**Background**

Households that preserve fruit and store dry food want a jar they can see into, shut airtight and open daily without a loose lid to lose. A kitchenware firm needs a 1.5 litre swing-top glass jar with a glass lid for this range. It expects to sell 500,000 a year.

The firm cuts, bends, presses, welds, turns, plates and powder-coats metal, and runs assembly lines. It buys castings, plastic mouldings, fasteners, glass, cartons, rubber goods and springs.

**Goals**

- Hold 1.5 litres of food with at least 15 mm of headspace.
- Offer a mouth at least 75 mm wide, for a hand or ladle.
- Keep the lid attached. It opens at least 200 degrees and rests there, and does not throw itself open when unlatched.
- Shut with 20 to 60 N at the handle, for a firm snap that a weak hand can manage.
- Carry a flat panel of at least 30 x 90 mm for a label.

**Constraints**

- Closed, with its closure: at most 125 mm wide, 145 mm deep and 250 mm tall. Mass at most 1.15 kg.
- Seal with the flat ring already sold as a spare: 90 mm outside, 65 mm bore, 2.5 mm thick, 40 Shore A, with a pull tab. It needs 15 to 30% squeeze all round.
- Preserving in a boiling water bath: vent below 0.3 bar, which the jar itself must bear, then hold the vacuum on cooling.
- Survive the usual container-glass test of 42 K sudden cooling.
- Take a careless 80 N push on the handle without bending.
- Last 5,000 openings, with brine, vinegar and dishwashing, without rust.
- Works cost at most 1.90 euros complete.

---

Two demands pull against each other here. The ring must be squeezed firmly, yet blown and pressed glass keeps its sizes only to about 1%. I allow 0.9 mm either way over the stack of rim, lid and neck. The closure therefore has to be a spring with a few millimetres of give, not a rigid clamp.

**The glass and the ring**

The ring sets the mouth. Stretched 10% onto a 71.5 mm plug, its 65 mm bore grips, and the flat ring turns slightly conical and about 95 mm across. A 76 mm lip keeps it on. I put the rim's narrow crown at 89.5 mm diameter, 2.75 mm inside the ring's edge. That leaves an 87 mm mouth, and the ring's cone centres the lid in it.

For the body I compare round with square. With 3.5 mm walls, a round jar of the same inside section is 114 mm across. It fits the 125 mm limit but has no flat for the label. A rounded square does it in 106 mm, and 35 mm corners leave flats 36 mm wide and 112 mm high. The mould seam runs down two opposite corners, clear of the flats.

The corners also matter under pressure. At 0.3 bar a sharp-cornered square would bend to 0.03 x 102.5² / (2 x 3.5²) = 12.9 MPa at its corners. I estimate about 4 MPa for the rounded section, and want used glass below about 7. A 4.5 mm wall would add some 364 x 170 x 1 mm³ of glass, or 155 g, and break the mass limit.

Jar and lid are bought from a glassworks. The jar is press-and-blow, which asks for generous radii, a split neck mould for the wire groove and a raised base. It stands on 72 small ribs. The lid is pressed, with a hollow plug and an edge groove.

**What holds the lid down**

A plain spring hook would need the thumb to supply the whole clamping pull, about 100 N, against a limit of 60 N. An over-centre lever multiplies the hand's force and then locks itself.

I could hang this on a pressed steel band with riveted joints. That needs press tools and rivets, leaves crevices for brine, and still wants a tightener to suit varying necks. Bent wire makes hinge, pivots, catch and spring together. Five wire pieces from one coil size, made on one CNC former, suit the cost aim. Galvanised wire is cheaper, but its coating would rub off at every pivot, so I choose hard-drawn 304 stainless.

The lever's crank is 14 mm and its tip lies 47 mm from the pivot. A clamp loop, 33.4 mm from pivot to bar, reaches over a catch on the lid wire. Latched, the wires give 2 mm and the loop pulls with an estimated 100 N. On the way there, pivots and catch come into line and the wires and ring must give 13.75 + 20.7 - 33.4 = 1.1 mm more, at about 155 N. With the glass 0.9 mm tall, at 50 N/mm, the peak is near 200 N, and I design for 215 N.

That load settles the wire. Each side of the catch carries 107.5 N about 9 mm beyond the lid flange's support. In 2.5 mm wire this is 107.5 x 9 / 1.53 = 630 MPa, against some 965 MPa where hard-drawn 304 stops springing back. At the same pull, 2 mm wire would see 1,230 MPa, which fails.

The latched lever stands 29 degrees past centre. The loop's pull passes 4.2 mm from the pivot on the glass side, so it turns the lever shut until its coils rest on the neck. The tip kicks outward and leaves about 8 mm for a fingertip. If a careless 80 N push had only the coils to stop it, each leg would see 40 x 32 / 1.53 = 840 MPa, close to that limit. I therefore bring the V's knee to about 2 mm from the shoulder. The legs spring in until it lands there, which stops them bending much further.

**A hinge that must not throw the lid**

The hinge is two pairs of hooks, linked like chain, 60 mm behind the jar's axis and 15 mm below the rim. The lid swings over and lays its top edge on the shoulder at 226 degrees.

The hinge must also press the back of the lid down. I form the lid's legs 2.6 mm short, which gives an estimated 60 N when latched. They are formed 2 mm outward too, because they swing in as they spring. Unlatched, the lid stands about 10 degrees ajar.

The stored energy is 60 x 2.6 / 2 = 78 mJ. Lifting the lid, ring and wire over the top, about 193 g through 43 mm, takes 81 mJ. So the hinge is as strong as I dare make it with no tether on the lid. Wire of 3 mm is (3/2.5)⁴ = 2.1 times as stiff and would store about 160 mJ at the same give. With less give, the variation in the glass would swallow half of it.

**Closing a hoop on glass**

The neck wire lies in a 92 mm groove between 97.5 mm beads, so it has to be closed after it is on the jar. A weld would soften the hard-drawn wire right beside the glass. Instead its two ends run out at the hinge, flare by 5 degrees, and take an oval link pushed over both. The link draws the hoop onto the groove's floor, and the flare stops it working outward.

The latch's pivots are wire ends turned inward and sprung into eyes or coils with 0.25 mm of play all round. Their tips are cocked by 25 degrees so that they stay in. Nothing is riveted or welded.

Assembly runs in this order:

1. Spring the neck wire into its groove, squeeze its ends together and push on the link.
2. Spring the loop into the lever's coils, then the lever into the neck wire's eyes.
3. Spring the lid wire into the lid's groove and stretch the ring over the plug.
4. Hang the lid's hooks in the neck wire's with the lid half open, and pinch them shut.
5. Latch the jar and leak-test samples.

**Verdicts**

- Capacity: met. It holds about 1.64 litres brimful, so 1.5 litres leaves some 23 mm of headspace.
- Mouth: met, 87 mm.
- Closed size: met, about 111 mm wide over the ring's tab, 128 mm deep over the closure and 222 mm tall.
- Mass: met, 790 + 171 + 9 g plus about 41 g of wire, 1.01 kg.
- Label panel: met, 36 x 112 mm.
- Lid attached, opening and resting: met, 226 degrees.
- Lid not throwing itself open: balanced at nominal size only. With tall glass the hinge stores about 23 x 3.5² / 2 = 140 mJ, so I count this as missed there unless tests show that friction absorbs it. A thrown glass lid can break and cut, so the catch's nose must hook over the loop's bar and tether the lid until a finger frees it. That is to be tested with tall glass, and slows opening.
- Handle force: missed. The peak is about 110 N x 4 mm / 47 mm = 9 N, so the snap is light. The lever needs a shorter handle and a pivot further from the neck, so that it swings further past centre. Both are to be worked out for 20 N, with low glass too, and for the wire's higher peak load.
- The spare ring: it fits, but the squeeze is missed. I estimate 8% at the hinge and 18% at the catch, and about 12% at the catch with low glass. Stiffer wire would help both this and the snap, but the lid would fly open. At 3 mm it would also vent only near 0.18 x 2.1 = 0.38 bar. So the rim needs a narrower crown, which chips more easily, the lid's legs more pull and give, and the catch more give, worked out together from low glass to tall for 15 to 30% and venting below 0.3 bar. Such legs would throw the lid even at nominal size, so the nose's tether must be tested with them too.
- Venting: to be tested. The hinge side should lift at (60 x 104.75 - 100 x 10.75) / 44.75 = 116 N over 6,290 mm², or 0.18 bar, and near 0.25 bar with tall glass.
- Vacuum after cooling: to be tested.
- Jar at 0.3 bar: to be tested, on the estimate of 4 MPa.
- 42 K shock: to be tested. The base, 7 to 9 mm thick beside 3.5 mm walls, is the place to watch.
- 80 N push: to be tested. Shut, the legs see at most the 840 MPa above. Thrown open, the lever rests on the rim some 30 mm from its tip, which gives 40 x 30 / 1.53 = 780 MPa. Both are under 965 MPa, with little to spare.
- 5,000 openings and rust: to be tested.
- Cost: not costed. Bought glass, a ring already on sale, one wire size and no welding serve it. Before release, prices for glass, ring and wire, and the forming and assembly times, must be added up against 1.90 euros. The same times must show how many formers 500,000 jars a year need, at five wires each.

**What still lets the lid fly and the ring leak**

The model that follows still has the open nose, the long handle, the pivot close to the neck, and the old rim, legs and catch. The nose, the seal, the lever and the missing costing hold up its release.

design.py (build123d, millimetres) builds the pieces and their assembly, and ends with product, the parts list, where each made piece names the folder of its shop programs. Its other words: bodies: what moves as one, the first standing still; joins: how the copies of a body hold; joints: a tree, each at 0 in the pose drawn; after: joints that move first; holds_by: the pair that keeps a setting, or hand, or load; flexible: thin and springy; stops: copies that meet at the end of a range; order: each copy with the way it comes from, and how far; show: about six seconds of the product at work; set: formed after fitting; bends: pressed aside as the other moves; yearly: how many are made in a year; spec: the ratings, loads, sizes and flows of such a product; turn: leaves its place by turning.

FILE: design.py
"""Swing-top preserving jar, 1.5 litre, standing open. The hinge is at +x, the latch at -x."""

from math import asin, atan2, cos, degrees, radians, sin, tan

from build123d import *


# Jar
JAR_W, JAR_H, CORNER_R = 106, 206, 35
WALL, FLOOR = 3.5, 9
RIM_D, MOUTH_D, BEAD_D, NECK_D = 94, 87, 97.5, 92.5
NECK_Z = JAR_H - 15  # middle of the neck wire
NECK_GROOVE_D, NECK_GROOVE_W, LEDGE_R = 92, 2.8, 0.5  # the upper bead's flat ledge reaches 1 past the middle of the wire
CROWN = (1.2, 2.2)  # the rim's inner and outer radius: a narrow crown, which a small force seals, well inside the gasket's edge
PUSH_UP_D, PUSH_UP = 74, 2.5
FOOT_RIBS, FOOT_RING_D, FOOT_RIB_H = 72, 84, 0.5
SEAM_W, SEAM_H = 0.5, 0.15
# Sections of the body: height, width, corner radius
HEEL = [(FOOT_RIB_H, 92, 33), (2.5, 98, 33.5), (7, 102, 34), (14, 104.5, 34.5), (22, 105.5, CORNER_R), (32, JAR_W, CORNER_R)]
SHOULDER = [(144, JAR_W, CORNER_R), (154, 105, 35.5), (164, 102.5, 38), (171, 99.5, 41.5), (176, 96, 44), (182, 91.5, 45)]

# Lid and gasket; heights count from the flange's underside
LID_D, LID_H, FLANGE_D, FLANGE_T = 93, 13.5, 96.5, 4.5
GROOVE_D, GROOVE_Z, GROOVE_W = 88.5, 5, 3.5
PLUG_D, PLUG_H, LIP_D, LIP_T = 71.5, 9.5, 76, 2.5
HOLLOW_D, HOLLOW_TOP, RECESS_D, RECESS = 65.5, 5, 81, 4
LID_RIBS, LID_RING_D, LID_RIB_H = 180, 85.5, 0.3
GASKET_D, GASKET_T, LAND_D, CONE_DROP = 95, 2.5, 84, 4.8  # a flat 90 x 65 jar ring, as it stands when stretched 10% onto the plug
GASKET_GRIP, SQUEEZE = 1.2, 0.35  # its bore is drawn so much into the plug; the mean squeeze on the rim
TAB_W, TAB_L = 14, 10  # the ring's pull tab, on the far side

# Wires, by their centre lines. Each _Y is half a width across the closure
# They are drawn unlatched, and are the closure's spring: latched, they give 2.6 at the hinge under 60 N, and 2 at the catch under 100 N
WIRE, BEND_R, SWEEP_R = 2.5, 2.75, 15
PLAY = BEND_R - WIRE  # all round a wire in the middle of an eye
NECK_GRIP, LINK_DRAW = 0.3, 0.1  # hoop and link are drawn so much into what they grip: the link pulls the hoop tight with 100 N
NECK_HOOP_D, LID_HOOP_D = NECK_GROOVE_D + WIRE - NECK_GRIP, GROOVE_D + WIRE
LID_HOOP_PRELOAD = 6  # degrees that each half is formed further, so that it springs onto the lid
EYE_X, EYE_Y, EYE_TOP, EYE_SLOPE = -56, 8.25, 1, 30
BRIDGE_X = -50.5
BRIDGE_SAG = 22  # degrees
HINGE_X, HOOK_Y = 60, 10.5
HOOK_TAIL, HOOK_FLARE = 4, 5  # the ends spread by so many degrees, so that the link snaps into their waist
LINK_X = 52
LINK_GAP = 0.4  # its butt
NOSE_X, NOSE_Y, NOSE_RISE, SEAT_X = -58.5, 10.75, 50, -55.5
KNEE_X, LEG_DROP, LEG_TAIL = 57.5, 9, 6.5
# The free legs end so far outside and above the hinge. They swing in as they spring, and the lid seats centred
HINGE_GIVE = Vector(2, 0, 2.6)
TAIL_PINCH = 14  # degrees; the pinched hook's mouth is about half a wire wide
CRANK, CRANK_LEAN, ARM_Y = 14, 28, 11.25
COIL_PITCH, COIL_TURN, COIL_TAIL = 3, 320, 6.5
LEVER_TIP = (-4.3, 4.3, -43)  # from the lever's pivot
LEVER_KNEE = (1.5, 5.5, -34)
LOOP_L, LOOP_Y = 33.4, 14.25  # latched, its bar lies 2 lower than the free catch
PIN_Y, TIP_L, TIP_COCK = 6.5, 2.5, 25  # the ends inside the eyes: short enough to be sprung in by hand

# Pose and travel, degrees
LID_OPEN, LID_AJAR, LEVER_LIFT, LOOP_HANG, LOOP_SWING = 226, 10, 225.8, 24, 163.6

SHUT_Z = JAR_H + GASKET_T - SQUEEZE  # the flange's underside on the latched jar
ARM_LEAN = CRANK_LEAN - degrees(asin(BEND_R / CRANK))  # the lever's arm is tangent to its coil
LID_WIRE_Z = GROOVE_Z + WIRE / 2 - 0.1  # the hoop lies on the groove's sloping flank


def way(angle):
    """Unit vector in the XZ plane, so many degrees from straight down toward +x."""
    return Vector(sin(radians(angle)), 0, -cos(radians(angle)))


# The pivots; each wire lies on the side of its eye that the clamp pulls it to
HINGE = Vector(HINGE_X, 0, NECK_Z)  # through the tips of the neck wire's hooks
LID_HINGE = HINGE + HINGE_GIVE - (0, 0, SHUT_Z)  # the same axis, from the middle of the flange's underside
LEVER_PIVOT = Vector(EYE_X, 0, NECK_Z + BEND_R + PLAY)
LOOP_PIVOT = LEVER_PIVOT + way(CRANK_LEAN) * (CRANK - PLAY)


def blend(rows, wall=0):
    """A loft through rounded squares."""
    with BuildPart() as part:
        for z, width, radius in rows:
            with BuildSketch(Plane.XY.offset(z)):
                RectangleRounded(width - 2 * wall, width - 2 * wall, radius - wall)
        loft()
    return part.part


def belly(wall=0):
    return blend([HEEL[-1], SHOULDER[0]], wall)


def make_jar():
    rim, bead, neck, mouth = RIM_D / 2, BEAD_D / 2, NECK_D / 2, MOUTH_D / 2
    groove, above, root = NECK_GROOVE_D / 2, NECK_Z + WIRE / 2, SHOULDER[-2][0]
    below = above - NECK_GROOVE_W
    inner_heel = [(FLOOR + z * (1 - FLOOR / HEEL[-1][0]), width, radius) for z, width, radius in HEEL]
    with BuildPart() as seam:  # the mould parts on the diagonal
        add([blend(HEEL, -SEAM_H), belly(-SEAM_H), blend(SHOULDER, -SEAM_H)])
        Box(2 * JAR_W, SEAM_W, 2 * JAR_H, rotation=(0, 0, 45), mode=Mode.INTERSECT)
    with BuildPart() as jar:
        add([blend(HEEL), belly(), blend(SHOULDER), seam.part])
        with BuildSketch(Plane.XZ):  # neck: rim, upper bead, wire groove, lower bead
            with BuildLine():
                finish = FilletPolyline((mouth, root), (mouth, JAR_H), (rim, JAR_H), (rim, above + 5.5), (bead, above + 2), (bead, above), (groove, above),
                                        (groove, below), (bead, below), (bead, below - 2.5), (neck, below - 3.5), (neck, root), radius=[*CROWN, 8, 2, LEDGE_R, *[0.9] * 5])
                Line(finish @ 1, finish @ 0)
            make_face()
        revolve()
        add([blend(inner_heel, WALL), belly(WALL), blend(SHOULDER, WALL)], mode=Mode.SUBTRACT)
        with BuildSketch(Plane.XY.offset(root)):
            Circle(mouth)
        extrude(amount=JAR_H - root, mode=Mode.SUBTRACT)
        with BuildSketch(Plane.XZ):  # raised middle of the base
            with BuildLine():
                dome = TangentArc((0, PUSH_UP), (PUSH_UP_D / 2, FOOT_RIB_H), tangent=(1, 0))
                Polyline(dome @ 1, (PUSH_UP_D / 2, 0), (0, 0), dome @ 0)
            make_face()
        revolve(mode=Mode.SUBTRACT)
        with BuildSketch():  # ribs that it stands on
            with PolarLocations(FOOT_RING_D / 2, FOOT_RIBS):
                SlotOverall(4, 1.4)
        extrude(amount=2 * FOOT_RIB_H)
    return jar.part


def make_lid():
    top, flange, groove, plug, lip = LID_D / 2, FLANGE_D / 2, GROOVE_D / 2, PLUG_D / 2, LIP_D / 2
    top_z, bead_z, lip_z = LID_H - LID_RIB_H, GROOVE_Z + GROOVE_W, LIP_T - PLUG_H
    corners = [  # radius, height, rounding
        (RECESS_D / 2 - RECESS, top_z - RECESS, 5), (RECESS_D / 2, top_z, 1.5), (top, top_z, 2.3), (top, bead_z + 0.6, 1.8),  # top and its bead
        (groove, bead_z, 0.7), (groove, GROOVE_Z, 1), (flange, FLANGE_T, 1), (flange, 0, 0.7),  # wire groove and flange
        (LAND_D / 2, 0, 8), (plug, -CONE_DROP, 0.3), (plug, lip_z, 0.3), (lip, lip_z, 1), (lip, -PLUG_H, 1.2),  # seat for a 90 x 65 jar ring
        (HOLLOW_D / 2, -PLUG_H, 2), (HOLLOW_D / 2 - 2, HOLLOW_TOP, 5)]
    with BuildPart() as lid:
        with BuildSketch(Plane.XZ):
            with BuildLine():
                section = FilletPolyline((0, top_z - RECESS), *(c[:2] for c in corners), (0, HOLLOW_TOP), radius=[c[2] for c in corners])
                Line(section @ 1, section @ 0)
            make_face()
        revolve()
        with BuildSketch(Plane.XY.offset(top_z)):  # fine ribs round the top
            with PolarLocations(LID_RING_D / 2, LID_RIBS):
                Rectangle(2.5, 0.7)
        extrude(amount=LID_RIB_H)
    return lid.part


def make_gasket():
    edge, land, bore, foot = GASKET_D / 2, LAND_D / 2, (PLUG_D - GASKET_GRIP) / 2, LIP_T - PLUG_H
    with BuildPart() as gasket:
        with BuildSketch(Plane.XZ):  # its outer part lies on the flange and seals; its inner part dishes, and grips the plug above the lip
            with BuildLine():
                back = FilletPolyline((edge, 0), (land, 0), (bore, -CONE_DROP), radius=8)
                face = FilletPolyline((edge, -GASKET_T), (land + 1, -GASKET_T), (bore + 1.7, foot), radius=5.5)
                Line(back @ 0, face @ 0)
                Polyline(back @ 1, (bore, foot), face @ 1)
            make_face()
        revolve()
        with BuildSketch():  # pulled outward, the tab lets air into a jar under vacuum
            with Locations((0, edge + TAB_L - TAB_W / 2)):
                Circle(TAB_W / 2)
                Rectangle(TAB_W, TAB_W / 2, align=(Align.CENTER, Align.MAX))
            Circle(edge - 1, mode=Mode.SUBTRACT)
        extrude(amount=-GASKET_T)
    return gasket.part


def other_side(point):
    return Vector(point.X, -point.Y, point.Z)


def ahead(edge, x):
    """Where the wire reaches x if it runs straight on from an edge."""
    return edge @ 1 + (edge % 1) * ((x - (edge @ 1).X) / (edge % 1).X)


def bend(start, heading, to):
    """Draws a bend from one heading to another."""
    to = to.normalized()
    reach = BEND_R * tan(radians(heading.get_angle(to)) / 2)
    return TangentArc(start, start + (heading + to) * reach, tangent=heading)


def half_hoop(diameter, front_y, back_y, back_way):
    """Draws half a hoop, and the two bends that turn it outward at front_y and back_y; gives those."""
    radius = diameter / 2
    front, back = (degrees(asin((y + BEND_R) / (radius + BEND_R))) for y in (front_y, back_y))
    arc = CenterArc((0, 0), radius, back, 180 - front - back)
    return bend(arc @ 1, arc % 1, way(-90)), bend(arc @ 0, -(arc % 0), back_way)


def mirror_and_join(end):
    """Mirrors what is drawn, and joins the two sides by an arc."""
    mirror(about=Plane.XZ)
    TangentArc(end @ 1, other_side(end @ 1), tangent=end % 1)


def pivot_end(y):
    """Corners of an end that runs inward along its pivot from y. The tip is cocked, so that it stays in its eye."""
    return [Vector(0, PIN_Y - TIP_L * cos(radians(TIP_COCK)), TIP_L * sin(radians(TIP_COCK))), Vector(0, PIN_Y), Vector(0, y)]


def leg_y(x):
    """Half the width across the neck wire's flared ends."""
    return HOOK_Y + BEND_R - (HINGE_X - BEND_R - x) * tan(radians(HOOK_FLARE))


def neck_wire_line():
    out, across = (v.rotate(Axis.Z, HOOK_FLARE) for v in (Vector(1, 0), Vector(0, -1)))
    with BuildLine() as line:
        front, back = half_hoop(NECK_HOOP_D, EYE_Y, leg_y(NECK_HOOP_D / 2), out)
        leg = Line(back @ 1, ahead(back, HINGE_X - BEND_R * (1 + across.X)))  # hinge hook
        hook = TangentArc(leg @ 1, leg @ 1 + across * 2 * BEND_R, tangent=out)
        Line(hook @ 1, hook @ 1 - out * HOOK_TAIL)
        leg = Line(front @ 1, (EYE_X, EYE_Y))  # lever eye
        eye = TangentArc(leg @ 1, leg @ 1 + (0, 0, 2 * BEND_R), tangent=leg % 1)
        top = Line(eye @ 1, eye @ 1 + (EYE_TOP, 0))
        eye = bend(top @ 1, top % 1, way(90 - EYE_SLOPE))
        down = eye % 1  # bridge between the eyes
        leg = Line(eye @ 1, ahead(eye, BRIDGE_X) - down * BEND_R)
        mirror_and_join(bend(leg @ 1, down, Vector(0, -1, -tan(radians(BRIDGE_SAG)))))
    return line.wire()


def link_line():
    reach = leg_y(LINK_X) - PLAY - LINK_DRAW
    with BuildLine(Plane.YZ) as line:
        Line((LINK_GAP / 2, -BEND_R), (reach, -BEND_R))
        JernArc((reach, -BEND_R), (1, 0), BEND_R, 180)
        Line((reach, BEND_R), (-reach, BEND_R))
        JernArc((-reach, BEND_R), (-1, 0), BEND_R, 180)
        Line((-reach, -BEND_R), (-LINK_GAP / 2, -BEND_R))
    return line.wire()


def lid_wire_line(pinch=TAIL_PINCH):
    with BuildLine() as line:
        front, back = half_hoop(LID_HOOP_D, NOSE_Y, HOOK_Y, way(90 - LEG_DROP))
        knee = ahead(back, KNEE_X)  # cranked leg and its hook
        centre = LID_HINGE + (0, knee.Y, PLAY - LID_WIRE_Z)
        lean = degrees(atan2(centre.X - knee.X, knee.Z - centre.Z) + asin(BEND_R / (centre - knee).length))
        leg = FilletPolyline(back @ 1, knee, centre + way(lean + 90) * BEND_R, radius=BEND_R)
        hook = TangentArc(leg @ 1, centre + way(lean - 90 - pinch) * BEND_R, tangent=leg % 1)
        Line(hook @ 1, hook @ 1 + (hook % 1) * (LEG_TAIL + BEND_R * radians(TAIL_PINCH - pinch)))
        side = Line(front @ 1, ahead(front, NOSE_X + BEND_R))  # catch nose with its upturned bow
        mirror_and_join(bend(side @ 1, side % 1, way(-90 - NOSE_RISE) - (0, 1.1)))
    return line.wire()


def lever_lines():
    """An arm with its pivot end, its coil, and the V between the two coils."""
    coil_plane = Plane(way(CRANK_LEAN) * CRANK + (0, ARM_Y), x_dir=way(ARM_LEAN - 90), z_dir=(0, -1, 0))
    coil = coil_plane * Edge.make_helix(COIL_PITCH, COIL_PITCH * COIL_TURN / 360, BEND_R)
    with BuildLine() as arm:
        FilletPolyline(*pivot_end(ARM_Y), coil @ 0, radius=BEND_R)
    with BuildLine() as vee:
        mirror_and_join(FilletPolyline(coil @ 1, coil @ 1 + way(ARM_LEAN + COIL_TURN) * COIL_TAIL, LEVER_KNEE, LEVER_TIP, radius=SWEEP_R))
    return arm.wire(), coil, vee.wire()


def clamp_loop_line():
    half = [*pivot_end(LOOP_Y), Vector(0, LOOP_Y, LOOP_L)]
    with BuildLine() as line:
        FilletPolyline(*half, *map(other_side, half[::-1]), radius=BEND_R)
    return line.wire()


def wire_along(path):
    with BuildPart() as part:
        with BuildSketch(Plane(path @ 0, z_dir=path % 0)):
            Circle(WIRE / 2)
        sweep(path=path)
    return part.part


def make_neck_wire():
    return wire_along(neck_wire_line())


def make_link():
    return wire_along(link_line())


def make_lid_wire():
    return wire_along(lid_wire_line())


def make_lever():
    arm, coil, vee = lever_lines()
    with BuildPart() as lever:
        add(wire_along(arm))
        with BuildSketch(Plane(coil @ 0, z_dir=arm % 1)):
            Circle(WIRE / 2)
        sweep(path=coil, is_frenet=True)
        mirror(about=Plane.XZ)
        add(wire_along(vee))
    return lever.part


def make_clamp_loop():
    return wire_along(clamp_loop_line())


def latch(lift):
    """Lever and loop angles that keep the loop's bar over its seat on the catch."""
    pivot = LEVER_PIVOT + way(CRANK_LEAN - lift) * (CRANK - PLAY)
    return {"lever": lift, "loop": round(degrees(asin((SEAT_X - pivot.X) / LOOP_L)) + 180 - LOOP_HANG - lift, 1)}


LID_PLACE = Pos(HINGE) * Rot(0, LID_OPEN, 0) * Pos(-LID_HINGE)

if __name__ == "__main__":
    assembly = Compound(children=[
        Location() * make_jar(),  # Jar-1
        Pos(0, 0, NECK_Z) * make_neck_wire(),  # Neck wire-1
        Pos(LINK_X, 0, NECK_Z) * make_link(),  # Link-1
        Pos(LEVER_PIVOT) * make_lever(),  # Lever-1
        Pos(LOOP_PIVOT) * Rot(0, LOOP_HANG - 180, 0) * make_clamp_loop(),  # Clamp loop-1
        LID_PLACE * make_lid(),  # Lid-1
        LID_PLACE * make_gasket(),  # Gasket-1
        LID_PLACE * Pos(0, 0, LID_WIRE_Z) * make_lid_wire(),  # Lid wire-1
    ])

STAINLESS = {"material": "stainless steel 304", "finish": "stainless steel"}  # hard-drawn wire
GLASS = {"material": "glass", "finish": "clear"}  # soda-lime, from a glassworks to these sizes
product = {
    "name": "Swing-top preserving jar, 1.5 litre",
    "yearly": 500000,
    "pieces": {
        "Jar": {"bought": "square glass jar 1.5 l with a neck for a wire closure", **GLASS, "grams": 790},
        "Lid": {"bought": "pressed glass lid 96 for a wire closure", **GLASS, "grams": 171},
        "Gasket": {"bought": "flat preserving jar ring 90 x 65 x 2.5 with pull tab, food grade, 40 Shore A", "material": "rubber NR", "finish": "#e6dacb rubber", "grams": 9},
        "Neck wire": {"folder": "neck_wire", **STAINLESS, "flexible": True},
        "Link": {"folder": "link", **STAINLESS},
        "Lid wire": {"folder": "lid_wire", **STAINLESS, "flexible": True, "set": True},
        "Lever": {"folder": "lever", **STAINLESS},
        "Clamp loop": {"folder": "clamp_loop", **STAINLESS},
    },
    "bodies": {"jar": ["Jar-1", "Neck wire-1", "Link-1"], "lid": ["Lid-1", "Gasket-1", "Lid wire-1"], "lever": ["Lever-1"], "loop": ["Clamp loop-1"]},
    "joins": [
        ["Neck wire-1", "Jar-1", "snap"],  # sprung over the bead, and drawn tight on the groove's floor by the link
        ["Link-1", "Neck wire-1", "snap"],  # over the flared ends; the lid's hooks then bar its way off
        ["Lid wire-1", "Lid-1", "snap"],  # sprung over the top bead
        ["Gasket-1", "Lid-1", "snap"],  # stretched over the plug's lip
    ],
    "joints": [  # all three swing by hand while open; latched, the loop holds the lid and its pull holds the lever on its stop
        # The lid's slide is the spring of legs and hooks, which stay linked; the clamp's load moves it and ends it
        {"name": "lid", "type": "turn-slide", "on": "jar", "moves": "lid", "at": HINGE, "about": [0, -1, 0], "axis": HINGE_GIVE,
         "range": {"turn": [0, LID_OPEN], "slide": [0, HINGE_GIVE.length]}, "after": {"lid.turn": LID_OPEN - LID_AJAR}, "holds_by": "load"},
        {"name": "lever", "type": "hinge", "on": "jar", "moves": "lever", "at": LEVER_PIVOT, "axis": [0, 1, 0], "range": [0, LEVER_LIFT], "holds_by": "hand"},
        {"name": "loop", "type": "hinge", "on": "lever", "moves": "loop", "at": LOOP_PIVOT, "axis": [0, 1, 0], "range": [0, LOOP_SWING], "holds_by": "hand"},
    ],
    "stops": [
        {"joint": "lid.turn", "at": 0, "between": ["Lid-1", "Jar-1"]},
        {"joint": "lid.turn", "at": LID_OPEN - LID_AJAR, "between": ["Gasket-1", "Jar-1"]},
        {"joint": "lever", "at": 0, "between": ["Lever-1", "Jar-1"]},
        {"joint": "lever", "at": LEVER_LIFT, "between": ["Lever-1", "Jar-1"]},
        {"joint": "loop", "at": 0, "between": ["Clamp loop-1", "Lever-1"]},
        {"joint": "loop", "at": LOOP_SWING, "between": ["Clamp loop-1", "Jar-1"]},
    ],
    "bends": [["Neck wire-1", "Lid wire-1"], ["Lid wire-1", "Clamp loop-1"]],  # both wires share the give, at the hinge and at the catch
    "order": [
        {"put": ["Jar-1"]},
        {"put": ["Neck wire-1"], "turn": {"at": [-NECK_D / 2, 0, NECK_Z], "axis": [0, -1, 0], "angle": 35}, "from": way(-120), "travel": 45},
        {"put": ["Link-1"], "from": [1, 0, 0], "travel": 15},
        {"group": "latch", "steps": [{"put": ["Lever-1"]}, {"put": ["Clamp loop-1"], "from": [-1, 0, 0], "travel": 30}]},  # the loop's ends spring into the coils
        {"put": ["@latch"], "from": [-1, 0, 0], "travel": 30},  # and the lever's into the eyes
        {"group": "lid", "steps": [
            {"put": ["Lid-1"]},
            {"put": ["Lid wire-1"], "turn": {"at": (LID_PLACE * Pos(-GROOVE_D / 2, 0, LID_WIRE_Z)).position, "axis": [0, -1, 0], "angle": 35}, "from": way(-120 - LID_OPEN), "travel": 45},
            {"put": ["Gasket-1"], "from": way(-LID_OPEN), "travel": 15},
        ]},
        {"put": ["@lid"], "turn": {"at": HINGE, "axis": [0, -1, 0], "angle": LID_OPEN - 70}, "path": [way(-49) * 9, way(60) * 30]},  # hooked on half open, then pinched
    ],
    "show": [
        {"move": {"lid.turn": LID_OPEN - LID_AJAR}, "seconds": 1.8},
        {"move": {"lever": 120, "lid.turn": LID_OPEN, "lid.slide": HINGE_GIVE.length}, "seconds": 1.2},  # a hand presses the lid level
        {"move": latch(120), "seconds": 0.8},
        *({"move": latch(lift), "seconds": 0.25, "steady": True} for lift in (100, 80, 60, 40, 20, 0)),
        {"move": latch(0), "seconds": 0.8},
    ],
    "spec": {
        "size": [None, JAR_W, JAR_H],
        "grams": 990,
        "loads": [{"joint": "lever", "newtons": 80}, {"in": "Jar-1", "bar": 0.3}],
        # The way out through the open mouth, which is also the way in; the seal lies beyond it
        "flows": [{"of": "water", "bar": 0.1, "in": [0, 0, JAR_H / 2], "out": [0, 0, JAR_H - 1], "open": {"lid.turn": 0}, "bore": 80}],
    },
}
